Our customers stack cartons by hand at the ends of packing lines that are moved every few months. We want to sell them a movable palletising station: a six-axis arm on a base that houses its own controls.

1. Volume: 150 stations a year.
2. Payload 10 kg with the gripper. Its centre of mass lies up to 100 mm in front of the tool face and 100 mm off its axis.
3. Reach 2 m, from the arm's upright axis to the wrist centre.
4. In front and to either side, 1.3 m from the upright axis, the tool face must look straight down anywhere from 300 to 1,900 mm above the floor. Slip sheets lie up to 150 degrees round from the front, on both sides.
5. A quarter turn at full reach and load within 1.5 s. Places repeat within 0.5 mm.
6. Tool face to ISO 9409-1-40-4-M6.
7. It travels in one piece on a fork truck, with forks 150 x 50 mm at 530 mm centres, and is then held by M16 floor anchors. At most 600 kg, on 2.1 x 1.9 m of floor, anchors included.
8. Supply: 380 V three-phase with neutral and earth, 16 A; 2.5 kW in use.
9. Halls with cardboard dust, 5 to 35 °C.
10. It works inside a fence. Stop functions reach performance level d, and take in the gate and an outside stop. A trapped person can be freed with the mains off. If one of the three main axes overruns, something mechanical catches it.
11. An electrician reaches the controls from both long sides, with the arm in place.
12. Works cost below 22,000 euro. We are a small machine builder: tooling for any one piece stays below 8,000 euro, and two fitters build each station.

---

**What the load asks of the arm**

1. **Joint loads.** With the arm level and stretched, I estimate the moving links at 30 kg (lower arm), 22 (elbow), 16 (forearm) and 3.5 (wrist). About the shoulder, J2, that is 30 x 0.43 + 22 x 0.85 + 16 x 1.45 + 3.5 x 1.84 + 10 x 2.06 = 82 kg m, or 800 N m. J3 needs about 250 N m. The load's lever about J5 is √(227² + 100²) = 248 mm, so J5 and J4 need about 27 N m with the wrist's own weight. J6 needs 10.

2. **Links.** J2 lies 170 mm from the upright axis. The lower arm is 850 long, and the forearm 975, set 145 above J3. Reach is 170 + 850 + √(975² + 145²) = 2,006 mm.

**Standing the arm at working height**

3. **A pedestal, not the floor.** With the tool face at 1,900, the wrist centre is at 2,027. An arm on the floor has J2 at 295, and would need √(1,130² + 1,732²) = 2,068 mm from J2, where it has 1,836. A pedestal top at 1,040 puts J2 at 1,335, near the middle of the wrist's range.

4. **Column sized for stiffness.** A 200 x 200 x 10 box tube, 877 long, tilts by 0.09 mrad under the level arm's 0.94 kN m. That is about 0.2 mm at the tool. A 140 x 6 tube would give about 0.9 mm.

5. **Skid.** Box tubes 100 high lie under a 5 mm deck. Two 200 x 100 x 4 tubes at 532 centres are both fork pockets and cross members. Wings at the front spread the front anchors to 1,588 mm.

6. **Controls behind the column.** A separate cabinet would break the one-piece move. The switchgear stands on one plate on the cabinet's mid-plane, with drives on the near face and mains and safety gear on the far one. Each face has its own door. Filter mats and a fan in each door are meant to deal with dust and heat.

**Six drives**

7. **J1 is hollow.** A motor on the axis would block the cables, and an outside loop would have to follow 340 degrees. So the motor stands 102 mm off the axis and drives the centre gear of a hollow cycloidal reducer. The spur pair comes before the reducer, so its 0.24 mm backlash shrinks to 0.24 / 80 / 36.75 = 0.00008 rad, or 0.17 mm at the tool.

8. **Ratings.**

| Axis | Motor | Ratio | Needs, N m | Drive rated, N m | Reducer, N m |
|---|---|---|---|---|---|
| J1 | 2 kW | 133.6 | see 9 | 680 | 980 |
| J2 | 2 kW | 161 | 800 | 1,225 | 1,225 |
| J3 | 1.5 kW | 121 | 250 | 308 | 412 |
| J4 | 200 W | 100 | 27 | 45 | 76 |
| J5 | 200 W | 80 | 27 | 34 | 34 |
| J6 | 200 W | 80 | 10 | 22 | 22 |

9. **Quarter turn.** I estimate the stretched, loaded arm, with turret and motor rotor, at 172 kg m² about J1. At 680 N m it gains 226 deg/s², and its top speed is 122 deg/s: 90/122 + 122/226 = 1.28 s.

10. **Wrist motors sit back in the fork.** A 110 mm motor in line with the J5 reducer would reach 175 mm from the middle; with belts the fork ends at 89. J6 is driven by a belt, a cross shaft and mitre gears in a sealed grease room. The price is that turning J5 also turns this train, and the controller must make up for it.

**Metal where it pays**

11. **Aluminium outboard, iron inboard.** Lower arm, elbow, forearm, fork and wrist are A356-T6. In iron with the same walls, J2's load would rise to roughly 1,300 N m, past its reducer. Base and turret don't load J2, and they take the J1 stop, so they are ductile iron.

12. **Sand castings.** The hollow shapes need cores, and the tooling limit at 150 a year rules out dies. Sand asks for 1.5 degrees of draft, 3 mm on machined faces, and general walls of 5 to 7 mm in lower arm, elbow, forearm and fork.

13. **Joint screws.** Fifteen M8 screws, class 12.9, hold the lower arm to J2. At 60 % of proof load (21 kN) and friction 0.15 they pass 21 x 0.15 x (9 x 67 + 6 x 48) = 2,800 N m, only 14 % above the 2,450 peak. A torque wrench scatters preload by more, so this joint needs measured preload or a friction shim, and the parts list must name the class. Hardened washers protect the aluminium. Dowels in radial slots only clock the joints, so they don't fight the pilots.

**Catching an overrun**

14. **J1** brings 390 J. A 17 mm pin of tempered 42CrMo4 bends 15 mm against a wear-steel block. Its 24 mm shank stays straight, so the pin drops out through a notch in the base. **J2 and J3** bring about 160 and 240 J. Aluminium cups fold at 24 kN over 12 mm, which takes 290 J. Pin and cups are renewed after a crash. Rubber buffers would take up range.

**Cables through moving joints**

15. Thirteen leads pass up the column and the J1 tube, gripped 0.62 m apart: 170 degrees over that is 275 degrees a metre, for leads rated at 360. Nine go on in a 30 mm conduit along the lower arm. Through J4 the wrist's cores run in one spiral cable of eight turns on a nylon mandrel, which winds to nine or opens to seven.

**Stopping and freeing**

16. A two-channel safety relay first lets the drives brake, then removes torque and opens two contactors in series. The desk lies within the arm's reach, so in automatic mode only a button outside the fence resets it. A selector and a held button open one brake at a time, fed from a battery socket if the mains are off. The socket alone frees nobody, so each station is to be delivered with a 24 V battery whose plug fits it, and with a charger that keeps it full beside the gate. Neither is in the model yet. The small drives run between phase and neutral, so all mains switchgear has four poles.

**Making**

- Skid and column: sawn S235 tube and laser-cut plate, welded. The mounting plate is ground after welding, because heat pulls it.
- Cladding, doors and frames: 2 mm DC01, laser-cut and bent.
- Castings: milled or turned at the joints, drilled, deburred and painted.
- Pinion: 16MnCr5, hobbed and case-hardened. Cross shaft, trunnion, cable tube and tool flange: turned C45.
- Motor plates: laser-cut, with slots for belt tension.
- Mandrel: PA12, sintered.
- Bought: motors with brakes and absolute encoders, reducers, belts, small pulleys, mitre gears, bearings, seals, drives, switchgear, hinges and locks.

**Assembly and service**

1. Weld the skid and the column; bolt them together.
2. Fit switchgear, cabinet, side panels and hood.
3. On the bench, join turret, J1 reducer, base and cable tube. Lower them onto the column, and turn the turret by hand so that its scallop passes over each M16 foot bolt. Then fit the J1 motor.
4. Add J2 reducer, motor and lower arm, then the elbow with the J3 and J4 drives.
5. Add the forearm, then the fork, whose bolts go in through key holes before the wrist does.
6. Fit the wrist, its motors and belts; take hood and side panels off again to pull the harness, wire the cabinet and close the covers.

Hood and side panels come off with the arm in place. The grease rooms of J1 to J3 and of the mitre gears have plugs, and each axis has two holes that a gauge lines up at zero.

**Check against the brief**

- Volume: processes chosen for 150 a year.
- Payload: can be held, on estimated link masses; J3 is the tightest, at 250 of 308 N m. Torques over a working cycle are still to be worked out.
- Reach: met, 2,006 mm.
- Heights at 1.3 m: met; the farthest point is 1,450 mm from J2, of 1,836. Slip sheets: met, J1 turns 170 degrees each way.
- Quarter turn: 1.28 s by calculation, to be tested. Repeatability: to be tested.
- Tool face: met on bolt circle, pin, 25 mm pilot and 50 mm rim. The disc that covers J6's case screws is 94 mm across, 44 more than the standard's rim, so the rim stands 6 mm proud of it. The screws into J6 sit on a 53 mm circle and notch the rim; their heads are sunk in the disc behind it.
- Forks: they fit, pockets are 192 x 92 inside. Anchors: they fit, 18 mm holes. Balance on the forks and pull on the anchors: to be calculated. Floor: met, 1,842 x 1,644 mm.
- Mass: estimated at 540 kg, to be weighed.
- Supply: 380 V met. 16 A isn't shown: phase currents must be worked out from the drives' input ratings and, if need be, limited in the drives. 2.5 kW in use to be tested.
- Dust and temperature: to be tested.
- Performance level d: to be validated. Socket for gate and outside stop, and brake release: provided; its battery and charger must be specified, and the battery's capacity is to be tested on the brakes. Overrun stops: missed where J2 or J3 meets the stand first; otherwise to be tested.
- Access from both sides: met.
- Works cost, tooling and two fitters' hours: not costed; that takes quotes and a timed build. Sand castings, bent sheet, stock tube, three equal wrist motors and one side cover for both sides serve them.

Still open: only the controller's zones keep the arm off its own stand. J2's front stop post must move in from 162 degrees, and its range from 160, to clear the pedestal. The zones that keep J2 and J3 off the stand must be safety-rated. J4 has no hard stop to protect its cable, and needs one. At the ends of J2 and J3 the conduit bends to a 60 mm radius; unless the makers of conduit and leads allow that, those ranges must shrink. At full speed the J1, J5 and J6 motors turn at 2,700, 3,600 and 4,500 rpm, above their rated 2,000, 3,000 and 3,000, so those speeds are for short moves, and the small motor's top speed must be confirmed.

design.py (build123d, millimetres) builds the pieces and their assembly, and ends with product, the parts list, where each made piece names the folder of its shop programs. Its other words: bodies: what moves as one, the first standing still; joins: how the copies of a body hold; joints: a tree, each at 0 in the pose drawn; holds_by: the pair that keeps a setting, or hand, or load; couples: gears, screws, belts and cables; cables: drawn only; order: each copy with the way it comes from, and how far; show: about six seconds of the product at work; stands: false if it is held, hung or bolted down; mounted: what a wall, door or bench holds; yearly: how many are made in a year; spec: the ratings, loads, sizes and flows of such a product; drives: what moves each axis; tools: tool points with their payload. Part 1 of 6:

FILE: design.py
"""Six-axis palletising station: a 10 kg, 2 m arm on a clad column, with its control cabinet, on a forklift skid."""

import math
from bisect import bisect
from collections import defaultdict, namedtuple
from functools import cache
from itertools import accumulate
from types import SimpleNamespace

from build123d import *


class Sizes(SimpleNamespace):
    """The catalogue sizes of a bought unit."""

    __hash__ = object.__hash__


# ---- Axes. Each link is built about its own joint, with its axes as in the product.
TOP = 1040  # top of the pedestal, and the origin of base and turret
J2_X, J2_H = -170, 295
ARM_L = 850  # J2 to J3
J4_H = 145  # J3 up to the forearm's axis
FORE_L = 975  # J3 to the wrist centre
FLANGE_L = 127  # wrist centre to the tool face
STOCK = 3  # on the machined faces of castings
DRAFT = 1.5
LEAD = 0.5  # chamfer at bores and spigots
EDGE_BREAK = 0.3  # on the cut edges of skid and cladding that a hand meets, dressed before coating
PILOT_PLAY = 0.04  # off the diameter of each spigot
FORK_PLAY = 0.16  # likewise, off the fork's milled spigot
RING_FIT, RING_FLOAT = 0.02, 0.5  # the thin bearings, of clearance C3, sit on journals ground to k5; their outer rings slide in H7 seats, with this room to float
OUTPUT_PIN, CASE_PIN, WRIST_PIN = (10, 20, 10), (6, 16, 8), (4, 10, 4)  # dowels: across, long, and what stands out
PIN_PLAY, SLOT_PLAY, SLOT_FLOAT = 0.03, 0.05, 1  # round a dowel that isn't pressed: in a reamed hole, across a slot and along it
ZERO_D, ZERO_DEPTH, ZERO_SHALLOW, EAR_W, EAR_T = 6, 10, 5, 24, 24  # each axis has two reamed holes that a gauge pin lines up at its zero
KEY_ROOM = 0.3  # over the back of each key

# ---- Threads: pitch, tap drill, clearance hole, counterbore; socket head across and its key
PITCH = {3: 0.5, 4: 0.7, 5: 0.8, 6: 1, 8: 1.25, 10: 1.5, 12: 1.75, 16: 2}
TAP_DRILL = {3: 2.5, 4: 3.3, 5: 4.2, 6: 5, 8: 6.8, 10: 8.5, 12: 10.2, 16: 14}
CLEAR = {3: 3.4, 4: 4.5, 5: 5.5, 6: 6.6, 8: 9, 10: 11, 12: 13.5, 16: 17.5}
SINK = {4: 8, 5: 10, 6: 12, 12: 20, 16: 26}
HEAD = {3: (5.5, 2.5), 4: (7, 3), 5: (8.5, 4), 6: (10, 5), 8: (13, 6), 10: (16, 8), 12: (18, 10), 16: (24, 14)}
BUTTON_HEAD = {4: (7.6, 2.2, 2.5)}
WASHER = {5: (5.3, 10, 1), 8: (8.4, 16, 1.6), 10: (10.5, 20, 2)}  # ISO 7089: bore, outside, thickness
PLUG_M, PLUG_PITCH, PLUG_L, PLUG_RING = 10, 1, 8, (10.2, 14, 1)  # DIN 908 screw plug, on a DIN 7603 copper ring
CLINCH_HOLE, CLINCH_BODY = 6.4, (8.7, 2)  # self-clinching nut M5

# ---- Servo motors with brake and absolute encoder: the flange seats on z = 0, the shaft points down.
# key: width and height above the shaft; power, signal: where each lead leaves its plug, and its way
BIG_MOTOR = Sizes(name="AC servo motor 130 frame, 400 V 2 kW, 9.55 N m at 2000 rpm, 3000 rpm at most, 24 V brake, absolute encoder", grams=8400, frame=130, flange=12, pcd=145, m=8, pilot=110, pilot_l=5, stator=88, brake=143, cap=76, length=180,
                  shaft=22, shaft_l=55, key=(6, 2.5), end_m=8, seal=115, power=((132, 0, 72), (0, 0, -1)), signal=((105, 0, 163), (1, 0, 0)))
MID_MOTOR = Sizes(name="AC servo motor 80 frame, 400 V 1.5 kW, 3.2 N m at 4500 rpm, 24 V brake, absolute encoder", grams=3900, frame=80, flange=8, pcd=90, m=6, pilot=70, pilot_l=3, stator=80, brake=116, cap=66, length=140,
                  shaft=19, shaft_l=35, key=(6, 2.5), end_m=6, seal=73, power=((46, -12, 50), (0, 0, -1)), signal=((45, 10, 118), (0, 0, -1)))
SMALL_MOTOR = Sizes(name="AC servo motor 60 frame, 220 V 200 W, 0.64 N m, 24 V brake, absolute encoder", grams=1300, frame=60, flange=7, pcd=70, m=5, pilot=50, pilot_l=3, stator=56, brake=88, cap=52, length=110,
                    shaft=11, shaft_l=30, key=(4, 1.5), end_m=0, seal=0, power=((36, 10, 44), (0, 1, 0)), signal=((34, 10, 98), (0, 1, 0)))
RUN = 0.05  # running gap inside a bought unit
FACE_CORD, CORD, GLAND_DEPTH, GLAND_W = 2, 2.5, 2, 3.4  # O-rings: the cord at the motors, the cord elsewhere, what that is squeezed to, and its groove

# ---- Cycloidal reducers: the flange seats on z = 0, the spigot lies below it, the output face at z = out
# pin: radius and angle of the dowel in the output; case_pin: angle of the one in the flange
J1_RV = Sizes(name="cycloidal reducer, hollow, size 100C, 36.75 to 1, 980 N m", grams=19500, od=250, flange=22, pcd=233, n=16, body=199, spigot=15, back=45, front=23, carrier=170, out=27, bore=72, ratio=36.75, m=12, pin=(68, 20), case_pin=11)
J2_RV = Sizes(name="cycloidal reducer, size 125N, 161 to 1, 1225 N m", grams=13900, od=222, flange=20, pcd=204, n=12, body=190, spigot=12, back=12, front=82, carrier=160, out=89, bore=38, ratio=161, m=8, pin=(62, 150), case_pin=160)
J3_RV = Sizes(name="cycloidal reducer, size 40E, 121 to 1, 412 N m", grams=9300, od=190, flange=16, pcd=175, n=16, body=160, spigot=12, back=12, front=46, carrier=130, out=53, bore=34, ratio=121, m=10, pin=(50, 150), case_pin=259)
CASE_M, MAIN_BEARING, INPUT_GEAR_L = 8, (7, 12), 36  # main bearing: section and width; input gear beyond the motor's shaft

# ---- Strain wave units with their own output bearings, set out likewise; flat: the flange lies below z = 0
J4_SW = Sizes(name="strain wave reducer, hollow unit 32, 50 to 1, 76 N m", grams=3700, flat=False, od=147, flange=11, pcd=132, n=12, m=5, body=115, back=32, front=22, out_d=97, out=25, out_pcd=72, out_n=12, out_m=5, shaft=54, bore=36, ratio=50, pin=(36, 15))
J5_SW = Sizes(name="strain wave reducer, flat unit 20, 80 to 1, 34 N m", grams=850, flat=True, od=94, flange=7, pcd=84, n=12, m=4, body=72, back=7, front=9, out_d=58, out=22, out_pcd=38, out_n=8, out_m=5, shaft=14, bore=0, ratio=80, pin=(19, 0))
J6_SW = Sizes(name="strain wave reducer, shaft unit 17, 80 to 1, 22 N m", grams=950, flat=False, od=84, flange=7, pcd=76, n=12, m=3, body=68, back=31, front=17, out_d=62, out=20, out_pcd=53, out_n=8, out_m=4, shaft=14, bore=0, ratio=80, pin=(26.5, 180))
OUTPUT_HEAD, OUTPUT_BEARING, J4_INPUT_L, J4_INPUT_PCD = 14, (6, 8), 39, 45

# ---- Base
BASE_W, BASE_LOW, BASE_HIGH, BASE_BOSS_D, BASE_BOSS_H = 280, 2, 19, 186, 26
FOOT_BOLT = (90, 118)
FOOT_SINK, BASE_FIXTURE_PCD = 3, 212  # the fixture holes lie under the turret
J1_OUT_PCD, J1_OUT_N, J1_RING = 136, 9, 100  # J1_RING: bore of the O-ring under the carrier
TUBE_D, TUBE_BORE, TUBE_TOP, TUBE_FLANGE_D, TUBE_FLANGE_T, TUBE_PCD = 60, 50, 155, 90, 5, 76  # cable tube
FOOT_PIN_AT, J1_ZERO_AT = (45, 122), (-127, 50)
J1_PORT_AT, J1_PORT_L, DRAIN_D, DRAIN_FACE = (-72, 0), 36, 9, 2  # old grease leaves J1 through its carrier and the base
# The J1 stop takes 390 J at full speed and reach: the free end of the tough pin bends 15 mm at up to 31 kN, and the post stays under 850 MPa.
# The pin's thicker shank slips into the turret and stays straight. To renew it, J1 is turned to -90 and its set screw undone: it drops through the base's notch.
STOP_T, STOP_FOOT, STOP_POST, STOP_TOP, STOP_PITCH, STOP_M = 12, 66, 20, 48, 44, 10
STOP_PIN_R, STOP_PIN_D, STOP_PIN_LOW = 144, 17, 38
STOP_PIN_BLEND = 10  # radius under the shank, where the pin bends and a corner would crack
SHANK_D, SHANK_L, SHANK_LOW, SHANK_GROOVE, SHANK_M, PRY_D = 24, 32, 90, (9, 1), 8, 8  # PRY_D: a hole from the far side, to lever it down
BASE_NOTCH = (48, 10)  # in the far edge: wide and deep

# ---- Turret
J1_SEAT = 51
SKIRT_R, BRIM_R, BRIM_LOW, BRIM_HIGH, DRUM_R, DECK_H = 125, 150, 97, 110, 121, 157
CHAMBER_TOP, HUB_D, HUB_LOW = 144, 112, 131  # gear chamber
GEAR_MODULE, PINION_Z, CENTRE_Z, GEAR_LOW, GEAR_FACE, GEAR_BACKLASH = 2, 22, 80, 112, 16, 0.12
PINION_HUB_D, PINION_SINK_D, END_WASHER_T = 36, 28, 4
J1_MOTOR_ANGLE, J1_MOTOR_H, NECK_D, NECK_BORE, MOTOR_PAD_T = 64, 201, 84, 58, 18
J2_SEAT, J2_BOSS_R, J2_BOSS_BACK, J2_MOTOR_Y = -24, 122, 20, 30
WEB_HALF, LEG_HALF, RIB_Y = 12, 21, -58
WEB_OUTLINE = [(-170, 150), (-170, 400), (-118, 404, 40), (-33, 352, 30), (-4, 304, 30), (112, 196, 30), (118, 150)]
LEG_OUTLINE = [(-168, 88.5, 5), (-168, 135, 30), (-222, 190), (-80, 230), (-80, 112), (-120, 112), (-120, 88.5)]
RIB_OUTLINE = [(-58, 283, 6), (17, 283, 14), (121, 194, 16), (128, 104), (78, 104), (56, 157, 20), (-18, 236, 14), (-70, 236, 6)]
WINDOW_OUTLINE = [(-80, 158, 6), (-80, 214, 12), (-62, 235, 12), (-19, 235, 14), (53, 158, 5)]
J2_POST_Y, J2_RAMP = -86, (24, 28)  # tip of the stop posts; run and fall of the ramp beside the rear one
J2_FRONT_RAMP = (36, 62)  # likewise behind the front one
SCALLOP_ANGLE, SCALLOP_D = 115, 24  # turned over each foot bolt, it lets a straight key past the brim
GUIDE_NECK, TRUNK_TOP = (60, 9), 220  # the slit insert that grips the leads over the cable tube's rim, across and high; where they turn toward the conduit
TURRET_CLIP_AT = (18, -102)
BRIM_HOLES = [(-73, -117), (-73, 117)]  # hold the casting on the mill
J1_FILL_AT, J1_DRAIN_AT, J1_DRAIN_Y, J2_FILL_R = (-52, 132), (-23, 80), 120, 80  # grease plugs
BIG_BEARING = (70, 90, 10)  # 61814: bore, outside, width
OIL_SEAL = (60, 80, 8)  # DIN 3760

# ---- Lower arm
ARM_R2, ARM_R3, ARM_WAIST_R, ARM_WALL, ARM_EDGE = 105, 77, 2500, 7, 7
ARM_PARTING, ARM_PAD_Y, ARM_PILOT = -160, -110, 3
ARM_FRONT = [(-197, -110), (-226, 440), (-190, 935)]  # crown of the outer face, as (y, z)
ARM_BACK = [(-122, -110), (-94, 440), (-120, 935)]
ARM_PAD_D2, ARM_PAD_D3, ARM_FLOOR2, ARM_FLOOR3 = 180, 142, -140, -136
RECESS2, RECESS3 = (92, 58, 82), (65, 46, -97)  # radius at the joint, radius at the far end, distance between them
J2_GROUP = [(67, -15.5), (67, 0), (67, 15.5), (48, -11), (48, 11)]  # one of three groups of screws, as radius and angle
J3_GROUP = [(50, -14), (50, 14)]
ARM_PLUG2, ARM_PLUG3 = (0, -58), (0, -46)  # each lies over a grease port of its reducer
PORT_D, PORT_RING, BORE_RING = 8, 12, 45  # that port; bores of the O-rings round it and round the reducer's bore
ARM_CLIP2, ARM_CLIP3, ARM_CLIP_Y, ARM_CLIP_TILT = (22, 28), (18, -28), -172, 40  # the clips lean out toward their loops
ARM_PLATES = [(185, -223), (665, -222)]  # height and seat
PLATE_L, PLATE_W, PLATE_T, PLATE_PITCH = 70, 26, 6, 50
# Stop lugs on the arm's back, with a crush cup at each end: radius, middle and half angle about the joint, tip, angle of the zero hole, joint angles at which the cups touch
J2_LUG = Sizes(r=128, angle=92, half=10, y=-62, zero=92, stops=(-82, 162))
J3_LUG = Sizes(r=120, angle=261, half=21, y=-76, zero=260, stops=(-138, 79))
LUG_DEEP, LUG_ROOT, LUG_PAD_Y, POST_W, POST_ROOT = 24, -114, -128, 24, -50  # LUG_PAD_Y: the wall is this thick under the lugs
# A cup folds up at 24 kN over 12 mm, takes 290 J, and is then renewed. At full speed and load J3 brings 240 J with its rotor, and uses 10 mm or 4.8 degrees; J2 brings 160 J.
# At that force the lugs and posts see 130 MPa at most, and stay elastic
CUP_D, CUP_L, CUP_WALL, CUP_FLOOR, CUP_M = 20, 22, 2, 4, 6

# ---- Elbow. Sections: lowest and highest point as (x, z), half width, fullness
J3_SEAT, J3_BOSS_R, J3_BOSS_BACK, J3_FLOOR, J3_MOTOR_Y = -60, 98, 50, -41, -24
J3_FILL_AT = (48, 0)  # grease plug under the motor cap
NOSE_X, J4_SEAT, J4_WALL_X, ELBOW_WALL = -210, -193, -163, 7
ELBOW_ROWS = [((-213, 67), (-213, 223), 78, 2), ((-189, 65), (-190, 225), 80, 2), ((-165, 63), (-167, 227), 82, 2), ((-141, 59), (-146, 232), 84, 2.2),
              ((-116, 44), (-127, 240), 84, 2.8), ((-84, 22), (-108, 242), 82, 3), ((-34, 10), (-86, 241), 79, 3), ((34, 12), (-58, 241), 75, 3)]
SEAM_AT, SEAM_TILT, SEAM_L, SEAM_W, SEAM_RIM = (42, 133), 33, 258, 140, 15
COVER_H, COVER_CROWN_R, COVER_WALL, COVER_LEAN, COVER_EDGE = 56, 360, 5, 15, 14
COVER_SCREWS, COVER_NOTCH, COVER_SEAT = [(-95, 48), (95, 48)], 10, 12  # the heads lie in milled notches
CAP_SEAT, CAP_FLANGE_D, CAP_D, CAP_L, CAP_WALL, CAP_PCD, CAP_BORE = 72, 146, 122, 53, 4.5, 133, 120
GLAND_AT, GLAND_Y, GLAND_D, GLAND_PCD, GLAND_BORE = (-53, J4_H), -83, 66, 53, 42
RIB_X, RIB_W, RIB_L, RIB_TOP, RIB_HOLE_Y = (-119, -65), 16, 94, 245, 38  # two ribs on top, tapped for the user's valves
SIGHT_AT, SIGHT_TILT, SIGHT_M = (-155, 229), 13, 8  # a plugged hole that looks onto the J4 belt
J3_POST_Y, J3_RAMP, J3_PAD = -98, (20, 28), (60, -60)  # tip of the stop posts; run and fall of the ramp behind each; the pad inside, across and level
BREATHER_H, BREATHER_D, BREATHER_L, BREATHER_THREAD = 26, 20, 30, 10

# ---- Belts: HTD 5M, 9 wide
BELT_PITCH, BELT_W, BELT_BACK, BELT_LAND, BELT_TOOTH = 5, 9, 1.2, 0.57, (3.05, 2.06, 0.43)  # tooth: across, high, radius at its root
GROOVE_R, GROOVE_DEPTH, GROOVE_FLARE, GROOVE_TIP = 1.6, 2.2, 6, 0.5  # the HTD 5M groove (ISO 13050 H5M): radius of its bottom, depth, lean of its flanks, radius of its tips
SMALL_Z, J4_PULLEY_Z, GROOVE_L = 20, 40, 14
PULLEY_W, PULLEY_FLANGE_D, PULLEY_FLANGE_T, PULLEY_OUT = 14, 36, 1.5, 22.5  # PULLEY_OUT: motor face to the belt's middle
J4_BELT, J5_BELT, J6_BELT = 260, 530, 740
J4_CENTRES = 52.6
J4_MOTOR_X, J4_POSTS = -121, (39, 31)
MOTOR_PLATE_T, MOTOR_PLATE_L, MOTOR_PLATE_W, PLATE_SLOTS, SLOT_L = 5, 68, 92, [(0, 39), (18, 39)], 10
LINER_D, LINER_BORE, LINER_FLANGE_D, LINER_FLANGE_T, LINER_L = 33, 30, 84, 3, 100
WRIST_SOCKET_M, WRIST_PLUG_D, WRIST_PLUG_Y = 32, 30, -26  # the forearm's leads end in a socket on the J4 motor plate

# ---- Forearm tube, along x from the elbow's origin
FORE_REAR, FORE_FRONT, FORE_END_R, FORE_WAIST_R, FORE_WALL = -211, -535, 78, 71, 5
FORE_FLOOR_T, FORE_HOLE_D, FORE_SPIGOT_D, FORE_FLANGE_T, FORK_BOLTS = 12, 52, 86, 22, (28, 45)

# ---- Fork and side covers, from the wrist centre
FORK_L, FORK_HALF_W, FORK_R, FORK_WALL = FORE_L + FORE_FRONT, 66, 62, 6
FORK_RISE, FORK_CONE = (270, 415), 0.2  # where the top rises to the tube's radius; slope of the cone that blends it
SLOT_HALF, SLOT_END, SLOT_CORNER = 49, 140, 30
BAY_FROM, BAY_TO, BAY_HALF_H, BAY_RIM_T, FORK_CABLE_D = 150, 420, 49, 12, 72  # motor bay
J5_SEAT, WRIST_MOTOR_Y, BEARING_LIP_Y = 58, 52, -52
ACCESS_D, BUNG_L, CLAMP_L = 18, 8, 16  # key holes in line with the fork's bolts; the clamp on its cable
J5_ZERO_AT, J4_ZERO_X, J6_ZERO_X = (-37, 37), (-186, -222), (-75, -111)  # those of J4 and J6 lie side by side underneath
NOTCH_W, NOTCH_L, NOTCH_DEPTH = 8, 9, 2  # witness notch of J5, on top of the far cheek
SIDE_TOP, SIDE_RIM, SIDE_BEVEL, SIDE_WALL = 89, 72, 16, 4.5
SIDE_SCREWS, SIDE_NOSE_SCREW, SIDE_BOLTS = [(3, 56), (124, 56), (286, 56), (361, 60)], (-56, 0), [(40, 47), (90, 47)]
USER_X, USER_L, USER_W, USER_SEAT, USER_T = 297, 86, 66, 68, 3
MARK_PAD = (172, 14, 50, 3)  # place, length, width, height

# ---- Wrist
WRIST_R, WRIST_HALF, NOSE_D, WRIST_FRONT, J6_SEAT = 60, 47, 94, -104, -93
WRIST_BORE, WRIST_FLOOR, WRIST_PASSAGE = 50, 27, 42
TRUNNION_IN, TRUNNION_OUT, TRUNNION_COLLAR_D, TRUNNION_PCD = -29, -65, 75, 58
TRUNNION_SINK, J5_SINK = 5, 3  # the wrist's belts run over these screws, so their heads are sunk
SHAFT_SEAL, WRIST_PLUG_SINK = (16, 24, 3), 4  # the mitre gears run in a sealed room, a third full of semi-fluid gear grease NLGI 00
SMALL_BEARING, BEARING_GAP, CIRCLIP = (12, 28, 8), 12, (29.4, 1.2, 1.3)  # 6001; DIN 472: groove across, ring and groove width
MITRE_MODULE, MITRE_Z, MITRE_FACE, MITRE_BACK, MITRE_HUB_D, MITRE_BORE, MITRE_KEY = 1.5, 20, 6, 28, 22, 10, (3, 1.2)
TOOL_PCD, TOOL_PILOT, TOOL_PIN = 40, 25, 6  # ISO 9409-1-40-4-M6
TOOL_D, TOOL_BACK = 94, 105  # the disc that covers J6's case screws
TOOL_RIM, TOOL_SINK = (50, 6), 4.5  # the standard's rim: across and high. The screws into J6 notch it, and their heads are sunk in the disc

# ---- Harness
CONDUIT_D, CLIP_OFFSET, CLIP_RISE, TURRET_CLIP_TURN = 30, 24.5, 18.5, 10  # polyurethane robot conduit, bore 25: its nine leads fill 49 % of it, and slide
# The loops are 375 and 275 long. Their least radius is 90 with the arm upright, and 60 at the very ends of the ranges of J2 and J3. Place and way, from each joint:
SHOULDER_LOOP = [((135, -237, -111), (-0.67, -0.71, 0.23)), ((45, -264, -60), (-0.73, 0.25, 0.64))]
ELBOW_LOOP = [((-19, -228, 53), (-0.25, 0, 0.97)), ((-41, -193, 121), (-0.24, 0.78, 0.58))]
CONDUIT_RUN_Y, CONDUIT_RUN_IN = -164, 64  # inside the lower arm, and how far from each clip
# Screened torsion leads with ETFE cores, for 360 degrees a metre; J1 twists them by 280 between its two clamps. Power, each with its brake pair: 4 x 1.5 mm2 to J1 and J2, 4 x 0.75 to J3, 4 x 0.5 to the wrist
BIG_LEAD, MID_LEAD, SMALL_LEAD, ENCODER_LEAD, TOOL_LEAD, BUNDLE_PCD, WRIST_BUNDLE_PCD = 9, 7.5, 6, 5, 6.5, 16, 10.4
TRUNK_AT, J1_LANES = (0, -9), [(BIG_LEAD, (6, 17)), (ENCODER_LEAD, (-3, 19.5)), (BIG_LEAD, (-12, 13)), (ENCODER_LEAD, (-19, 3))]  # in the J1 tube: the nine leads, and those of the J1 and J2 motors
# Through J4 the wrist's cores run in one hybrid spiral cable, heat-set to eight turns. J4 winds it to nine, just clear of its mandrel, or opens it to seven
COIL_D, COIL_R, COIL_PITCH, COIL_TURNS, COIL_X = 13, 35, 16, 8, -316
COIL_LEAD_IN, COIL_LEAD_OUT = [((80, 0, 0), (-1, 0, 0)), ((22, 17, -27), (-0.8, 0.6, 0))], ((-11, 23, 26), (-0.6, -0.7, 0.5))  # place and way, from its first and its last turn
COIL_OUT_R, COIL_OUT_TURN, COIL_OUT_L = 24, 110, 68  # where it runs straight again
MANDREL_D, MANDREL_L, MANDREL_NECK, MANDREL_WALL, MANDREL_FLANGE, MANDREL_PCD = 48, 235, (32, 60), 2, (85, 5), 79  # neck: across and long; flange: across and thick
BACKSHELL, BREAKOUT = (22, 24), (18, 14)  # the gland on the wrist socket, and the boot where the cable parts into five leads: across and long
FITTING_T, FITTING_NECK = 5, (40, 20)
USER_LARGE, USER_SMALL = [(-17, 0)], [(9, -11), (9, 11), (26, 0)]

# ---- Skid: box tubes 100 high, given as width and wall, under one deck
SKID_BACK, SKID_END, SKID_HALF, WING_X, WING_HALF = -830, 940, 440, -530, 750  # both wings are alike
TUBE_H, DECK_T = 100, 5
DECK = TUBE_H + DECK_T
RAIL, POCKET, WING_TUBE = (50, 3), (200, 4), (100, 4)
POCKET_X, INNER_Y, VENT_D = (-205, 327), 160, 6  # inner rails and weld vents
LUG_W, LUG_L, LUG_H, LUG_TIP, LUG_T, LUG_HOLE, LUG_Y, WING_LUG_X = 88, 72, 54, 14, 5, 18, 295, -682

# ---- Column
PAD_W, PAD_T, FOOT_W, FOOT_T, COLUMN_BOLT = 400, 15, 380, 20, (168, 70)
COLUMN_W, COLUMN_WALL, GUSSET_T, GUSSET = 200, 10, 8, (75, 200)
HEAD_W, HEAD_T, HEAD_HOLE = 310, 24.6, 110
HARNESS_AT, GROMMET_D = (-45, 420), 60
PLUG_BODY, PLUG_SCREWS, PLUG_WINDOW, HOOD_L = (43, 120), (16, 65), (35, 112), 105  # 24B heavy-duty connector, bulkhead mounted
HARNESS_CLAMP, HARNESS_CLAMP_Z, CLAMP_PITCH, CLAMP_GAP, INSERT_D = (96, 80, 30), 560, 74, 1, 58  # on the J1 axis: it takes the leads' weight and twist off the connector
HAND_HOLE = (110, 140)  # in the near side, before clamp and connector
BATTERY_Z, BUSH_D, COLUMN_EARTH_Z = 620, 12, 700
LEDGE, LEDGE_X, LEDGE_Y, LEDGE_SCREW = (40, 76, 6), -65, 125, 55  # carry the hood's lid and take its screws, and back the walls

# ---- Pedestal and cabinet: 2 mm sheet
SKIN, SEAM_GAP, HALF_W, FOOT_FLANGE, RETURN = 2, 1, 235, 20, 15
PEDESTAL_X, SEAM_X, CABINET_X, KNEE_X, END_X, CHAMFER, SLOPE = -235, 50, 305, 598, 905, 35, 40
HOOD_SCREWS, SIDE_PANEL_SCREWS, CABINET_SCREWS = (-205, -92, 21), (100, 205), (464, 644, 824)
PANEL_RETURN, PANEL_SCREW_Y, PANEL_SCREW_Z, KEY_HOLE = 32, 215, (930, 970), 14
PANEL_TOP_FLANGE, PANEL_TOP_SCREW_Y = 26, 220
DOOR_X, DOOR_Z, DOOR_KNEE_X, DOOR_GAP = (364, 835), (148, 982), 583, 3
FRAME_OUT, FRAME_IN, FRAME_DEEP, GASKET_W, GASKET_T = 10, 16, 21, 12, 6  # door frame, from the door's edge and face
HINGE_Z, HINGE_W, HINGE_H, HINGE_T, HINGE_SCREWS = (299, 821), 80, 52, 8, (29, 16)
VENT_X, VENT_Z, VENT_W, VENT_T, LOUVRES = 507, (275, 775), 150, 9, 11
VENT_CATCH = (30, 13, 2)  # thumb catch in the middle of the lower rim: width, height, rise
FAN_W, FAN_T, FAN_PITCH, FAN_BORE, GUARD_T = 120, 25, 105, 114, 4
GRILLE_SLOTS, GRILLE_SLOT, GRILLE_PITCH = 7, 12, 15  # in the door, whose bars back each mat
LOCK_AT, LOCK_W, LOCK_L, LOCK_PEG, TONGUE_L = (772, 488), 28, 97, 68, 66
SCREEN_U, SCREEN, GLASS, SCREEN_BODY, SCREEN_T = 168, (294, 364), (230, 302), (258, 328, 45), 8  # down the slope, across it
GLASS_T, GLASS_ROOM, GLASS_BED, GLASS_LEVEL = 3, 1.5, 1, 4.5
BUTTON_U, BUTTON_PITCH, BUTTON_L, PANEL_M, PANEL_HOLE = 353, 70, 45, 22, 22.5
LAMP_X, LAMP_Y, LAMP_D, LAMP_H = 452, 142, 66, 42
ISOLATOR_Z, ISOLATOR_W, ISOLATOR_PITCH, ISOLATOR_L = 536, 64, 48, 55
SADDLE_Y, SADDLE_Z = 30, (212, 412, 685)  # three screws in the end wall
SADDLE = (16, 22, 10)  # the saddles that they hold, to which the isolator's cords are tied
INLET_AT, INLET_M = (334, 1008), 25
PORT_X, PORT_PITCH, PORT_Z = 374, 34, 1014  # sockets and switches over the far door

# ---- Switchgear on its plate, given as width, height and depth
GEAR_PLATE_X, GEAR_PLATE_TOP, GEAR_PLATE_T, GEAR_FLANGE, TAB_T = 835, 710, 4, 36, 2.5
GEAR_FOOT_X, GEAR_BACK_Z = (450, 620, 825), (480, 680)
BIG_DRIVE, SMALL_DRIVE, DRIVE_X, DRIVE_Z = (70, 180, 170), (45, 160, 150), (385, 470, 555, 630, 690, 750), 590
RESISTOR, RESISTOR_Z = (60, 165, 30), 260
FILTER, FILTER_AT = (60, 160, 70), (370, 330)
SUPPLY, SUPPLY_AT = (115, 215, 30), (545, 330)
DIN_RAIL, DIN_X, DIN_Z = (35, 27, 7.5, 1), (335, 825), 610  # EN 60715: width, trough, depth, wall
LOW_DIN_X, LOW_DIN_Z, LOW_TERMINALS, LOW_TERMINALS_X, RISER_Y = (625, 825), 200, (180, 50, 45), 725, 112  # the 24 V terminals on their own rail; their wires rise this far from the plate
BREAKER, CONTACTOR, RELAY, TERMINALS, CONTROLLER = (72, 85, 70), (45, 80, 85), (67.5, 100, 115), (100, 50, 45), (100, 110, 90)
BREAKER_X, CONTACTOR_X, RELAY_X, TERMINALS_X, CONTROLLER_X = 373, (435, 482), 565, 655, 765
FUSES, FUSES_X = (17.5, 90, 70), 517
BOARD_L, BOARD_W, BOARD_T, BOARD_HOLES, BOARD_AT, BOARD_RISE = 140, 80, 2.4, (65, 35), (725, 330), 10
LAMP_CHANNELS, BOARD_INLET, BOARD_CONTACT, BRAKE_CHANNELS, TERMINAL_Y = (-54, -42), -30, -18, (-6, 6, 18, 30, 42, 54), 33
EARTH_AT, DOOR_EARTH_AT, WALL_EARTH_AT, DECK_EARTH_AT = (440, 170), (410, 560), (120, 260), (520, 110)


# ---------------------------------------------------------------- Features
WAYS = {"+X": (1, 0, 0), "-X": (-1, 0, 0), "+Y": (0, 1, 0), "-Y": (0, -1, 0), "+Z": (0, 0, 1), "-Z": (0, 0, -1)}
ON_AXIS = ((0, 0),)
CUT, KEEP = Mode.SUBTRACT, Mode.INTERSECT
LEAN = math.tan(math.radians(DRAFT))

# Machined features. Each stands on planes that look out of the metal.
Holes = namedtuple("Holes", "spots d depth kind sink fine lead", defaults=("clear", None, 0, 0))  # kind: clear, blind, tap, tap through, ream, ream all (down to the drill's cone), ream through; sink: a counterbore (across, high) above the plane; fine: a fine pitch; lead: a chamfer
Seat = namedtuple("Seat", "spots d rise lead", defaults=(0,))  # a round recess, face or bore with its floor on the plane
Flat = namedtuple("Flat", "spots long wide rise corner", defaults=(0,))  # a rectangular one
Slot = namedtuple("Slot", "spots long wide depth lead")  # a round-ended slot below the plane, along its x
BLIND = ("blind", "tap", "ream", "ream all")


def polar(r, angle, about=(0, 0)):
    return about[0] + r * math.cos(math.radians(angle)), about[1] + r * math.sin(math.radians(angle))


def ring(pcd, count, start=0, about=(0, 0)):
    return [polar(pcd / 2, start + 360 * k / count, about) for k in range(count)]


def corners(a, b, about=(0, 0)):
    return [(about[0] + i * a, about[1] + j * b) for i in (-1, 1) for j in (-1, 1)]


def both_sides(points):
    return [(a, side * b) for a, b in points for side in (-1, 1)]


def flipped(point):
    """A point of a unit that looks along -z or -x, as its neighbour sees it."""
    return point[0], -point[1]


def on(way, level, points=ON_AXIS):
    """Planes at that level which look along way. Points are (y, z), (x, z) or (x, y)."""
    k = "XYZ".index(way[1])
    return [Plane((*p[:k], level, *p[k:]), x_dir=(1, 0, 0) if k else (0, 1, 0), z_dir=WAYS[way]) for p in points]


def on_plane(plane, points, level=0):
    return [Plane(plane.from_local_coords((*p, level)), x_dir=plane.x_dir, z_dir=plane.z_dir) for p in points]


def radial(way, level, point, about=(0, 0)):
    """A plane as from on(), whose x points away from about."""
    spot, centre = on(way, level, [point, about])
    return Plane(spot.origin, x_dir=spot.origin - centre.origin, z_dir=spot.z_dir)


def across(axis, level):
    return {"X": Plane.YZ.offset(level), "Y": Plane.XZ.offset(-level), "Z": Plane.XY.offset(level)}[axis]


def outline(points):
    """A closed sketch through corners (u, v), or (u, v, radius)."""
    if sum(a[0] * b[1] - a[1] * b[0] for a, b in zip(points, [*points[1:], points[0]])) < 0:
        points = points[::-1]
    with BuildSketch() as shape:
        Polygon(*[p[:2] for p in points], align=None)
        for u, v, radius in (p for p in points if len(p) > 2 and p[2]):
            fillet(shape.vertices().sort_by_distance((u, v, 0))[0], radius)
    return shape.sketch


def discs(d, points=ON_AXIS):
    with BuildSketch() as shape:
        with Locations(*points):
            Circle(d / 2)
    return shape.sketch


def tiles(long, wide, corner=0, points=ON_AXIS):
    with BuildSketch() as shape:
        with Locations(*points):
            RectangleRounded(long, wide, corner) if corner else Rectangle(long, wide)
    return shape.sketch


def slots(long, wide, points=ON_AXIS, angle=0):
    with BuildSketch() as shape:
        with Locations(*points):
            SlotOverall(long, wide, rotation=angle)
    return shape.sketch


def hexagon(flats):
    with BuildSketch() as shape:
        RegularPolygon(flats / 2, 6, major_radius=False)
    return shape.sketch


def prism(axis, sketch, start, end, mode=Mode.ADD, taper=0):
    """Extrudes the sketch along an axis, or along the normal of a plane."""
    plane, way = (across(axis, start), Vector(WAYS["+" + axis])) if isinstance(axis, str) else (axis.offset(start), axis.z_dir)
    extrude(plane * sketch, amount=abs(end - start), dir=way * math.copysign(1, end - start), taper=taper, mode=mode)


def rod(axis, d, start, end, points=ON_AXIS, mode=Mode.ADD):
    prism(axis, discs(d, points), start, end, mode)


def block(x, y, z, mode=Mode.ADD):
    prism("Z", outline([(x[0], y[0]), (x[1], y[0]), (x[1], y[1]), (x[0], y[1])]), *z, mode)


def boss(axis, sketch, start, end, edge=0, mode=Mode.ADD):
    """A cast pad that narrows by the draft from start to end, where its edge is rounded."""
    with BuildPart() as pad:
        prism(axis, sketch, start, end, taper=DRAFT)
        if edge:
            fillet(pad.faces().group_by(getattr(Axis, axis))[-1 if end > start else 0].edges(), edge)
    add(pad.part, mode=mode)


def spun(profile):
    """A solid of revolution about z; the profile is (radius, height), or (radius, height, fillet)."""
    with BuildPart() as solid:
        revolve(Plane.XZ * outline(profile), Axis.Z)
    return solid.part


def turned(axis, profile, points=ON_AXIS, mode=Mode.ADD):
    add([spot * spun(profile) for spot in on("+" + axis, 0, points)], mode=mode)


def pitch_of(holes):
    return holes.fine or PITCH[holes.d]


def drill_depth(holes):
    """A blind thread is drilled three pitches deeper, a reamed hole 2 mm."""
    return holes.depth + (3 * pitch_of(holes) if holes.kind == "tap" else 2 if holes.kind == "ream" else 0)


def drill_size(holes):
    if holes.kind.startswith("tap"):
        return holes.d - holes.fine if holes.fine else TAP_DRILL[holes.d]
    return round(holes.d, 1) - 0.25 if holes.kind.startswith("ream") else holes.d


def pin_seats(spots, pin, kind="ream", play=0):
    """Holes that dowels are pressed into, or with play, bonded into."""
    return Holes(spots, pin[0] + play, pin[1] - pin[2], kind)


def pin_holes(spots, pin):
    """Holes that slip over the dowels' free ends."""
    return Holes(spots, pin[0] + PIN_PLAY, pin[2] + 0.5, "ream", lead=2 * LEAD)


def pin_slots(spots, pin):
    """Slots that do so. Each points at what centres the joint, so its dowel only clocks it."""
    return Slot(spots, pin[0] + SLOT_FLOAT, pin[0] + SLOT_PLAY, pin[2] + 0.5, LEAD)


def ring_groove(r, z):
    """The corners of an O-ring's groove in a spigot, in rising order."""
    return [(r - deep, z + side * GLAND_W / 2) for deep, side in ((0, -1), (GLAND_DEPTH, -1), (GLAND_DEPTH, 1), (0, 1))]


def plug_holes(spots, depth, face=0):
    """Ports for grease plugs; face: the depth of a spot face for the copper ring."""
    return Holes(spots, PLUG_M, depth, "tap through", (20, face) if face else None, PLUG_PITCH)


def ring_seats(way, level, bore, points=ON_AXIS):
    """Recesses in a flat joint, each for an O-ring that lies against its wall."""
    return Seat(on(way, level - GLAND_DEPTH * sum(WAYS[way]), points), bore + 2 * CORD, GLAND_DEPTH)


def cutter(feature):
    """The room that a machined feature takes."""
    if isinstance(feature, Flat):
        with BuildPart() as room:
            prism("Z", tiles(feature.long, feature.wide, feature.corner), 0, feature.rise)
        return room.part
    if isinstance(feature, Slot):
        with BuildPart() as room:
            prism("Z", slots(feature.long, feature.wide), 0, -feature.depth)
            prism("Z", slots(feature.long + 2 * feature.lead, feature.wide + 2 * feature.lead), 0, -feature.lead, taper=45)
        return room.part
    r = feature.d / 2
    if isinstance(feature, Seat):
        mouth = [(r, feature.rise - feature.lead), (r + feature.lead, feature.rise)] if feature.lead else [(r, feature.rise)]
        return spun([(0, 0), (r, 0), *mouth, (0, feature.rise)])
    mouth = [(r, 0), (feature.sink[0] / 2, 0), (feature.sink[0] / 2, feature.sink[1]), (0, feature.sink[1])] if feature.sink else dict.fromkeys([(r, -feature.lead), (r + feature.lead, 0), (0, 0)])
    if feature.kind in BLIND:
        core, deep = drill_size(feature) / 2, drill_depth(feature)
        bottom = dict.fromkeys([(core, -deep), (core, -feature.depth), (r, -feature.depth)])
        return spun([(0, -deep - 0.6 * core), *bottom, *mouth])
    return spun([(0, -feature.depth), (r, -feature.depth), *mouth])


def machine(features):
    """Cuts a table of machined features, one after the other."""
    for feature in features.values():
        room = cutter(feature)
        add([spot * room for spot in feature.spots], mode=CUT)


def oval(plane, long, wide, power):
    """A closed section, long along the plane's x: power 2 is an ellipse, 3 is full."""
    full = lambda v: math.copysign(abs(v) ** (2 / power), v)
    fine = [Vector(-long / 2 * full(math.cos(k * math.pi / 400)), -wide / 2 * full(math.sin(k * math.pi / 400))) for k in range(801)]
    run = [0, *accumulate((b - a).length for a, b in zip(fine, fine[1:]))]
    spots = [(bisect(run, s := run[-1] * k / 24) - 1, s) for k in range(24)]
    points = [fine[i] + (fine[i + 1] - fine[i]) * ((s - run[i]) / (run[i + 1] - run[i])) for i, s in spots]
    return plane * Face(Wire([Edge.make_spline(points, periodic=True, parameters=list(range(25)))]))


def evenly(rows, count):
    """Rows at even steps, on curves that pass through the given ones and never overshoot them."""
    steps = [math.dist(a, b) for a, b in zip(rows, rows[1:])]
    rates = [[(v - u) / h for u, v in zip(a, b)] for a, b, h in zip(rows, rows[1:], steps)]
    slopes = [rates[0], *([2 * p * q / (p + q) if p * q > 0 else 0 for p, q in zip(a, b)] for a, b in zip(rates, rates[1:])), rates[-1]]
    out = []
    for i in range(count):
        s, k = i * sum(steps) / (count - 1), 0
        while k < len(steps) - 1 and s > steps[k]:
            s, k = s - steps[k], k + 1
        t, h = s / steps[k], steps[k]
        out.append([(1 + 2 * t) * (1 - t) ** 2 * a + t * (1 - t) ** 2 * h * p + t * t * (3 - 2 * t) * b + t * t * (t - 1) * h * q for a, b, p, q in zip(rows[k], rows[k + 1], slopes[k], slopes[k + 1])])
    return out


def half_tooth(module, teeth, backlash, r):
    """The angle of half a 20 degree involute tooth at the radius r."""
    pitch_r = module * teeth / 2
    involute = lambda r: math.tan(a := math.acos(min(pitch_r * math.cos(math.radians(20)) / r, 1))) - a
    return math.degrees((math.pi * module / 2 - backlash) / (2 * pitch_r) + involute(pitch_r) - involute(r))


def involute_teeth(module, teeth, backlash, start=0):
    """The outline of a spur gear, with the middle of a tooth at the angle start."""
    pitch_r = module * teeth / 2
    base_r, tip_r, root_r = pitch_r * math.cos(math.radians(20)), pitch_r + module, pitch_r - 1.25 * module
    half = lambda r: half_tooth(module, teeth, backlash, r)
    radii = [max(base_r, root_r), (max(base_r, root_r) + tip_r) / 2, tip_r]
    with BuildSketch() as gear:
        with BuildLine():
            for k in range(teeth):
                middle = start + 360 * k / teeth
                for side in (-1, 1):
                    ThreePointArc(*[polar(r, middle + side * half(r)) for r in radii])
                    if base_r > root_r:
                        Line(polar(root_r, middle + side * half(base_r)), polar(base_r, middle + side * half(base_r)))
                ThreePointArc(*[polar(tip_r, middle + side * half(tip_r)) for side in (-1, 0, 1)])
                ThreePointArc(polar(root_r, middle + half(radii[0])), polar(root_r, middle + 180 / teeth), polar(root_r, middle + 360 / teeth - half(radii[0])))
        make_face()
    return gear.sketch


def keyway(shaft, key, start, end, mode=CUT):
    """A DIN 6885 keyway along z on the +x side of a bore; added, it is the key in its shaft."""
    play = KEY_ROOM if mode == CUT else 0
    width = key[0] - (0 if play else PILOT_PLAY)
    block((0, shaft / 2 + key[1] + play), (-width / 2, width / 2), (start, end), mode)


def bent(points, t):
    """The section of a bent sheet, inside radius t. The points are the corners of its right-hand face."""
    points = [Vector(p) for p in points]
    ways = [(b - a).normalized() for a, b in zip(points, points[1:])]
    left = lambda way: Vector(-way.Y, way.X)
    with BuildSketch() as section:
        with BuildLine():
            for depth in (0, t):
                last = points[0] + left(ways[0]) * depth
                for corner, a, b in zip(points[1:], ways, ways[1:]):
                    turn = math.atan2(a.cross(b).Z, a.dot(b))
                    radius = 2 * t if turn > 0 else -t
                    centre = corner - a * (radius * math.tan(turn / 2)) + left(a) * radius
                    arc = [centre + left(way) * (depth - radius) for way in (a, (a + b).normalized(), b)]
                    if (arc[0] - last).length > 0.001:
                        Line(last, arc[0])
                    ThreePointArc(*arc)
                    last = arc[2]
                Line(last, points[-1] + left(ways[-1]) * depth)
            for end, way in ((points[0], ways[0]), (points[-1], ways[-1])):
                Line(end, end + left(way) * t)
        make_face()
    return section.sketch


def flange(start, end, along, up, high, t):
    """Folds a square flange up from a sheet that lies along, and ends 2 t short of, the corner from start to end."""
    plane = Plane(start, x_dir=-Vector(along), z_dir=Vector(up).cross(Vector(along)))
    prism(plane, bent([(-2 * t, 0), (0, 0), (0, high)], t), 0, (Vector(end) - Vector(start)).dot(plane.z_dir))


def grown(points, by):
    """A counter-clockwise polygon with its sides moved outward."""
    points = [Vector(p) for p in points]
    normals = [(b - a).normalized().cross(Vector(0, 0, 1)) for a, b in zip(points, points[1:] + points[:1])]
    return [tuple(p + (a + b) * (by / (1 + a.dot(b))))[:2] for p, a, b in zip(points, normals[-1:] + normals, normals)]


def dressed(blank, *points, reliefs=()):
    """A cut piece with the edges broken round each skin that a point lies on. A skin runs on over its bends.
    Round holes stay as cut, and so do the bend reliefs, each given by a point on its cut face."""
    with BuildPart() as piece:
        add(blank)
        faces_at = defaultdict(list)
        for face in piece.faces():
            for edge in face.edges():
                faces_at[edge].append(face)
        smooth = lambda edge: faces_at[edge][0].normal_at(edge @ 0.5).get_angle(faces_at[edge][-1].normal_at(edge @ 0.5)) < 1
        skin = [piece.faces().sort_by_distance(point)[0] for point in points]
        for face in skin:
            skin += [other for edge in face.edges() if smooth(edge) for other in faces_at[edge] if other not in skin]
        left = [edge for point in reliefs for edge in piece.faces().sort_by_distance(point)[0].edges()]
        chamfer([edge for face in skin for edge in face.edges() if not (edge.is_closed or smooth(edge) or edge in left)], EDGE_BREAK)
    return piece.part


def solid_of(profile, features=None):
    """A turned piece with its holes."""
    with BuildPart() as piece:
        turned("Z", profile)
        machine(features or {})
    return piece.part


# ---------------------------------------------------------------- Base
J1_CARRIER_H = J1_SEAT - J1_RV.out
J1_OUT_POINTS = ring(J1_OUT_PCD, J1_OUT_N)
FOOT_POINTS = corners(*FOOT_BOLT) + corners(*FOOT_BOLT[::-1])
STOP_X = STOP_PIN_R - STOP_T / 2
BASE_MIDDLE, DRAIN_X = (BASE_LOW + BASE_HIGH) / 2, DRAIN_FACE - BASE_W / 2
STOP_POINTS = [(side * STOP_PITCH / 2, BASE_MIDDLE) for side in (-1, 1)]
FOOT_PINS = [(side * FOOT_PIN_AT[0], side * FOOT_PIN_AT[1]) for side in (-1, 1)]
BASE_CUTS = {
    "underside": Flat(on("-Z", BASE_LOW), BASE_W + 10, BASE_W + 10, STOCK),
    "boss": Seat(on("+Z", BASE_BOSS_H), BASE_BOSS_D + 4, STOCK),
    "carrier pilot": Seat(on("+Z", J1_CARRIER_H), J1_RV.carrier, BASE_BOSS_H - J1_CARRIER_H, LEAD),
    "carrier seal": ring_seats("+Z", J1_CARRIER_H, J1_RING),
    "carrier pin": pin_slots([radial("+Z", J1_CARRIER_H, flipped(polar(*J1_RV.pin)))], OUTPUT_PIN),
    "port seal": ring_seats("+Z", J1_CARRIER_H, PORT_RING, [J1_PORT_AT]),
    "port": Holes(on("+Z", J1_CARRIER_H, [J1_PORT_AT]), PORT_D, J1_CARRIER_H - BASE_MIDDLE, "blind"),
    "drain way": Holes(on("-X", DRAIN_X, [(0, BASE_MIDDLE)]), DRAIN_D, J1_PORT_AT[0] - DRAIN_X + PORT_D / 2, "blind"),
    "drain plug": Holes(on("-X", DRAIN_X, [(0, BASE_MIDDLE)]), PLUG_M, PLUG_L + 2, "tap", (20, DRAIN_FACE + 1), PLUG_PITCH),
    "foot pin": pin_holes(on("-Z", BASE_LOW, FOOT_PINS[:1]), OUTPUT_PIN),
    "foot slot": pin_slots([radial("-Z", BASE_LOW, FOOT_PINS[1], FOOT_PINS[0])], OUTPUT_PIN),
    "zero hole": Holes(on("+Z", BASE_HIGH, [J1_ZERO_AT]), ZERO_D, BASE_HIGH - BASE_LOW, "ream through"),
    "tube bore": Seat(on("+Z", BASE_LOW + 2), TUBE_D, J1_CARRIER_H - GLAND_DEPTH - BASE_LOW - 2, LEAD),
    "tube seal": Seat(on("-Z", BASE_LOW + GLAND_W), TUBE_D + 2 * GLAND_DEPTH, GLAND_W, LEAD),
    "fixture holes": Holes(on("-Z", BASE_LOW, ring(BASE_FIXTURE_PCD, 4, 45)), CLEAR[6], BASE_HIGH - BASE_LOW),
    "foot bolts": Holes(on("+Z", BASE_HIGH - FOOT_SINK, FOOT_POINTS), CLEAR[16], BASE_HIGH - FOOT_SINK - BASE_LOW, sink=(SINK[16], FOOT_SINK)),
    "carrier screws": Holes(on("-Z", BASE_LOW + 13, J1_OUT_POINTS), CLEAR[12], J1_CARRIER_H - BASE_LOW - 13, sink=(SINK[12], 13)),
    "tube screws": Holes(on("-Z", BASE_LOW, ring(TUBE_PCD, 4, 45)), 4, 9, "tap"),
    "stop face": Flat(on("+X", STOP_X, [(0, BASE_MIDDLE)]), STOP_FOOT + 6, 50, STOCK, 10),
    "stop screws": Holes(on("+X", STOP_X, STOP_POINTS), STOP_M, 21, "tap"),
}


@cache
def base_casting():
    with BuildPart() as body:
        half, (wide, deep) = BASE_W / 2, BASE_NOTCH
        edge = [(half, -half, 8), (half, half, 8), (wide / 2 + deep, half, 8), (wide / 2, half - deep, 8)]
        boss("Z", outline(edge + [(-x, y, r) for x, y, r in edge[::-1]]), BASE_LOW - STOCK, BASE_HIGH, 2)
        boss("Z", discs(BASE_BOSS_D), BASE_HIGH, BASE_BOSS_H + STOCK)
    return body.part


def make_base():
    with BuildPart() as base:
        add(base_casting())
        machine(BASE_CUTS)
    return base.part


# ---------------------------------------------------------------- Turret
J2_AT = (J2_X, J2_H)
J1_MOTOR_AT = polar(GEAR_MODULE * (PINION_Z + CENTRE_Z) / 2, J1_MOTOR_ANGLE)
J1_BEARING_TOP, CABLE_WAY_D = HUB_LOW + BIG_BEARING[2], OIL_SEAL[1] - 10
STOP_PIN_L, SHANK_MIDDLE = SHANK_LOW + SHANK_L - STOP_PIN_LOW, SHANK_LOW + SHANK_L / 2


def case_points(unit, about=(0, 0)):
    return ring(unit.pcd, unit.n, 0, about)


def case_pin(unit, about=(0, 0)):
    return polar(unit.pcd / 2, unit.case_pin, about)


def zero_point(lug, about=(0, 0)):
    return polar(lug.r, lug.zero, about)


def post_place(lug, turn, about=(0, 0)):
    """The frame of a lug's end, whose x is radial, when the lug has turned so far toward a post."""
    return Pos(about[0], 0, about[1]) * Rot(0, -lug.angle - math.copysign(lug.half, turn) - turn, 0)

def stop_post(lug, turn, about, root, tip, fall, beside=0, behind=0):
    """The post that a cup meets squarely. A ramp, outside it or behind it, falls from its tip."""
    side, face, long = math.copysign(1, turn), CUP_L - (root - LUG_ROOT) * LEAN, POST_W + behind
    with BuildPart() as post:
        boss("Y", tiles(POST_W + beside, long, 3, [(lug.r + beside / 2, side * (face + long / 2))]), root, tip, 2)
        ridge = (lug.r + POST_W / 2 - 2, tip, side * (face + POST_W - 2))
        split(bisect_by=Plane(ridge, z_dir=(fall * bool(beside), -beside - behind, side * fall * bool(behind))), keep=Keep.BOTTOM)
    add(post_place(lug, turn, about) * post.part)


def motor_points(motor, about=(0, 0)):
    return ring(motor.pcd, 4, 45, about)


TURRET_CUTS = {
    "J1 face": Seat(on("-Z", J1_SEAT), 2 * SKIRT_R + 6, STOCK),
    "J1 pilot": Seat(on("-Z", J1_SEAT + J1_RV.spigot + 1), J1_RV.body, J1_RV.spigot + 1, 1),
    "hub face": Seat(on("-Z", HUB_LOW), HUB_D + 4, STOCK),
    "bearing seat": Seat(on("-Z", J1_BEARING_TOP + RING_FLOAT), BIG_BEARING[1], BIG_BEARING[2] + RING_FLOAT, LEAD),
    "seal seat": Seat(on("-Z", J1_BEARING_TOP + OIL_SEAL[2] + 2), OIL_SEAL[1], OIL_SEAL[2] + 2 - RING_FLOAT, LEAD),
    "J1 case screws": Holes(on("-Z", J1_SEAT, case_points(J1_RV)), CASE_M, 16, "tap"),
    "stop pin": Holes(on("-Z", SHANK_LOW, [(-STOP_PIN_R, 0)]), SHANK_D, SHANK_L, "ream", (SHANK_D + 6, 4)),
    "stop pin screw": Holes(on("-X", LEG_OUTLINE[0][0], [(0, SHANK_MIDDLE)]), SHANK_M, -STOP_PIN_R - SHANK_D / 2 - LEG_OUTLINE[0][0] + 1, "tap through"),
    "pry hole": Holes(on("+Y", LEG_HALF, [(-STOP_PIN_R, SHANK_LOW + SHANK_L + 2)]), PRY_D, LEG_HALF),
    "J1 case pin": pin_slots([radial("-Z", J1_SEAT, flipped(case_pin(J1_RV)))], CASE_PIN),
    "J1 zero hole": Holes(on("-Z", BRIM_LOW - 1, [J1_ZERO_AT]), ZERO_D, BRIM_HIGH - BRIM_LOW + 4, "ream through"),
    "scallop": Seat(on("-Z", BRIM_HIGH + 3, [polar(math.hypot(*FOOT_BOLT), SCALLOP_ANGLE)]), SCALLOP_D, BRIM_HIGH - BRIM_LOW + 4),
    "brim holes": Holes(on("-Z", BRIM_LOW - 1, BRIM_HOLES), CLEAR[6], BRIM_HIGH - BRIM_LOW + 4),
    "J1 motor face": Flat(on("+Z", J1_MOTOR_H, [J1_MOTOR_AT]), BIG_MOTOR.frame + 6, BIG_MOTOR.frame + 6, STOCK + 3, 10),
    "J1 motor pilot": Seat(on("+Z", J1_MOTOR_H - BIG_MOTOR.pilot_l - 1, [J1_MOTOR_AT]), BIG_MOTOR.pilot, BIG_MOTOR.pilot_l + 1, LEAD),
    "J1 motor screws": Holes(on("+Z", J1_MOTOR_H, motor_points(BIG_MOTOR, J1_MOTOR_AT)), 8, MOTOR_PAD_T + 3, "tap through"),
    "clip screw": Holes(on("+Z", DECK_H + 2, [TURRET_CLIP_AT]), 6, 10, "tap", (20, STOCK + 1)),
    "J2 face": Seat(on("-Y", J2_SEAT, [J2_AT]), J2_RV.od + 4, 38),
    "J2 pilot": Seat(on("-Y", J2_SEAT + J2_RV.spigot + 2, [J2_AT]), J2_RV.body, J2_RV.spigot + 2, 1),
    "J2 motor bore": Seat(on("-Y", J2_MOTOR_Y + STOCK + 1, [J2_AT]), BIG_MOTOR.pilot, J2_MOTOR_Y + STOCK + 3),
    "J2 case screws": Holes(on("-Y", J2_SEAT, case_points(J2_RV, J2_AT)), CASE_M, 18, "tap"),
    "J2 case pin": pin_slots([radial("-Y", J2_SEAT, case_pin(J2_RV, J2_AT), J2_AT)], CASE_PIN),
    "J2 zero hole": Holes(on("-Y", -EAR_T, [zero_point(J2_LUG, J2_AT)]), ZERO_D, EAR_T, "ream through"),
    "J2 motor face": Seat(on("+Y", J2_MOTOR_Y, [J2_AT]), 186, STOCK),
    "J2 motor pilot": Seat(on("+Y", J2_MOTOR_Y - BIG_MOTOR.pilot_l - 1, [J2_AT]), BIG_MOTOR.pilot, BIG_MOTOR.pilot_l + 1, LEAD),
    "J2 motor screws": Holes(on("+Y", J2_MOTOR_Y, motor_points(BIG_MOTOR, J2_AT)), 8, 16, "tap"),
    "J1 fill plug": plug_holes(on("+Y", DRUM_R, [J1_FILL_AT]), 42, STOCK + 1),
    "J1 drain plug": plug_holes(on("+Y", J1_DRAIN_Y, [J1_DRAIN_AT]), 24, SKIRT_R - J1_DRAIN_Y),
    "J2 fill plug": plug_holes(on("+Y", J2_MOTOR_Y, [polar(J2_FILL_R, 90, J2_AT)]), J2_MOTOR_Y - J2_SEAT - J2_RV.spigot),
}


@cache
def turret_outside():
    with BuildPart() as body:
        turned("Z", [(0, J1_SEAT - STOCK), (SKIRT_R, J1_SEAT - STOCK), (SKIRT_R, BRIM_LOW - 1, 4), (BRIM_R, BRIM_LOW + 1, 4), (BRIM_R, BRIM_HIGH, 5), (DRUM_R + 6, BRIM_HIGH + 2, 14), (DRUM_R, DECK_H - 1, 6), (0, DECK_H + 3)])
        for side in (-1, 1):
            boss("Y", outline(WEB_OUTLINE), 0, side * WEB_HALF, 4)
            boss("Y", outline(LEG_OUTLINE), 0, side * LEG_HALF, 4)
        boss("Y", outline(RIB_OUTLINE), 0, RIB_Y, 5)
        boss("Y", discs(2 * J2_BOSS_R, [J2_AT]), 0, J2_SEAT - 2, 4)
        boss("Y", discs(2 * J2_BOSS_R, [J2_AT]), 0, J2_BOSS_BACK, 8)
        boss("Y", discs(182, [J2_AT]), J2_BOSS_BACK, J2_MOTOR_Y + STOCK)
        stop_post(J2_LUG, J2_LUG.stops[0], J2_AT, POST_ROOT, J2_POST_Y, beside=J2_RAMP[0], fall=J2_RAMP[1])
        stop_post(J2_LUG, J2_LUG.stops[1], J2_AT, -WEB_HALF, J2_POST_Y, behind=J2_FRONT_RAMP[0], fall=J2_FRONT_RAMP[1])
        boss("Y", discs(EAR_W, [zero_point(J2_LUG, J2_AT)]), 0, -EAR_T, 2)
        boss("Y", discs(24, [J1_FILL_AT]), 70, DRUM_R + STOCK)
        pad_low = J1_MOTOR_H - MOTOR_PAD_T
        turned("Z", [(0, BRIM_LOW + 3), (NECK_D / 2, BRIM_LOW + 3), (NECK_D / 2, pad_low - 14, 10), (NECK_D / 2 + 16, pad_low + 1), (0, pad_low + 1)], [J1_MOTOR_AT])
        prism("Z", tiles(BIG_MOTOR.frame, BIG_MOTOR.frame, 12, [J1_MOTOR_AT]), pad_low, J1_MOTOR_H + STOCK)
        rod("Z", 18, DECK_H - 6, DECK_H + 2 + STOCK, [TURRET_CLIP_AT])
        prism("Y", outline(WINDOW_OUTLINE), RIB_Y - 2, LEG_HALF + 2, CUT)
        turned("Y", [(0, J2_SEAT - 3), (J2_RV.body / 2 - STOCK, J2_SEAT - 3), (J2_RV.body / 2 - STOCK - 1, -12), (60, -12), (58, 0), (0, 0)], [J2_AT], CUT)
        turned("Y", [(0, 0), (44, 0), (46, J2_MOTOR_Y + 4), (0, J2_MOTOR_Y + 4)], [J2_AT], CUT)
    return body.part


@cache
def turret_room():
    """Gear chamber, cable way and the motor's neck"""
    r, seal = J1_RV.body / 2 - STOCK, CABLE_WAY_D / 2
    with BuildPart() as room:
        turned("Z", [(0, J1_SEAT - STOCK), (r, J1_SEAT - STOCK), (r, J1_SEAT + 13), (r + 8, J1_SEAT + 34), (r + 8, CHAMBER_TOP, 12), (HUB_D / 2, CHAMBER_TOP, 5), (HUB_D / 2, HUB_LOW - STOCK), (seal, HUB_LOW - STOCK), (seal, DECK_H + 6), (0, DECK_H + 6)])
        turned("Z", [(0, GEAR_LOW - 4), (NECK_BORE / 2 - 2, GEAR_LOW - 4), (NECK_BORE / 2, GEAR_LOW + 8), (NECK_BORE / 2, J1_MOTOR_H + STOCK), (0, J1_MOTOR_H + STOCK)], [J1_MOTOR_AT])
    return room.part


def make_turret():
    with BuildPart() as turret:
        add(turret_outside())
        add(turret_room(), mode=CUT)
        machine(TURRET_CUTS)
    return turret.part


# ---------------------------------------------------------------- Lower arm
def grouped(group, about=(0, 0)):
    return [polar(r, 90 + 120 * k + angle, about) for k in range(3) for r, angle in group]


def at_j3(point):
    return point[0], ARM_L + point[1]


J3_AT = (0, ARM_L)
ARM_PLATE_POINTS = [(side * PLATE_PITCH / 2, z) for z, _ in ARM_PLATES for side in (-1, 1)]
ARM_OUT_Y, ARM_PLUG_Y, ARM_PLUGS = ARM_PAD_Y - ARM_PILOT, ARM_FLOOR3 + 1, [ARM_PLUG2, at_j3(ARM_PLUG3)]
ARM_LUGS = ((J2_LUG, (0, 0)), (J3_LUG, J3_AT))
ARM_CLIP_SPOTS = [Plane((x, ARM_CLIP_Y, z), x_dir=(1, 0, 0), z_dir=(0, *polar(1, 180 + side * ARM_CLIP_TILT))) for side, (x, z) in ((-1, ARM_CLIP2), (1, at_j3(ARM_CLIP3)))]


def lug_outline(lug, about):
    """A sector about the joint, whose ends are radial."""
    return outline([(*polar(lug.r + side * LUG_DEEP / 2, lug.angle + side * k * lug.half, about), 2.5 * abs(k)) for side in (-1, 1) for k in (-1, 0, 1)])
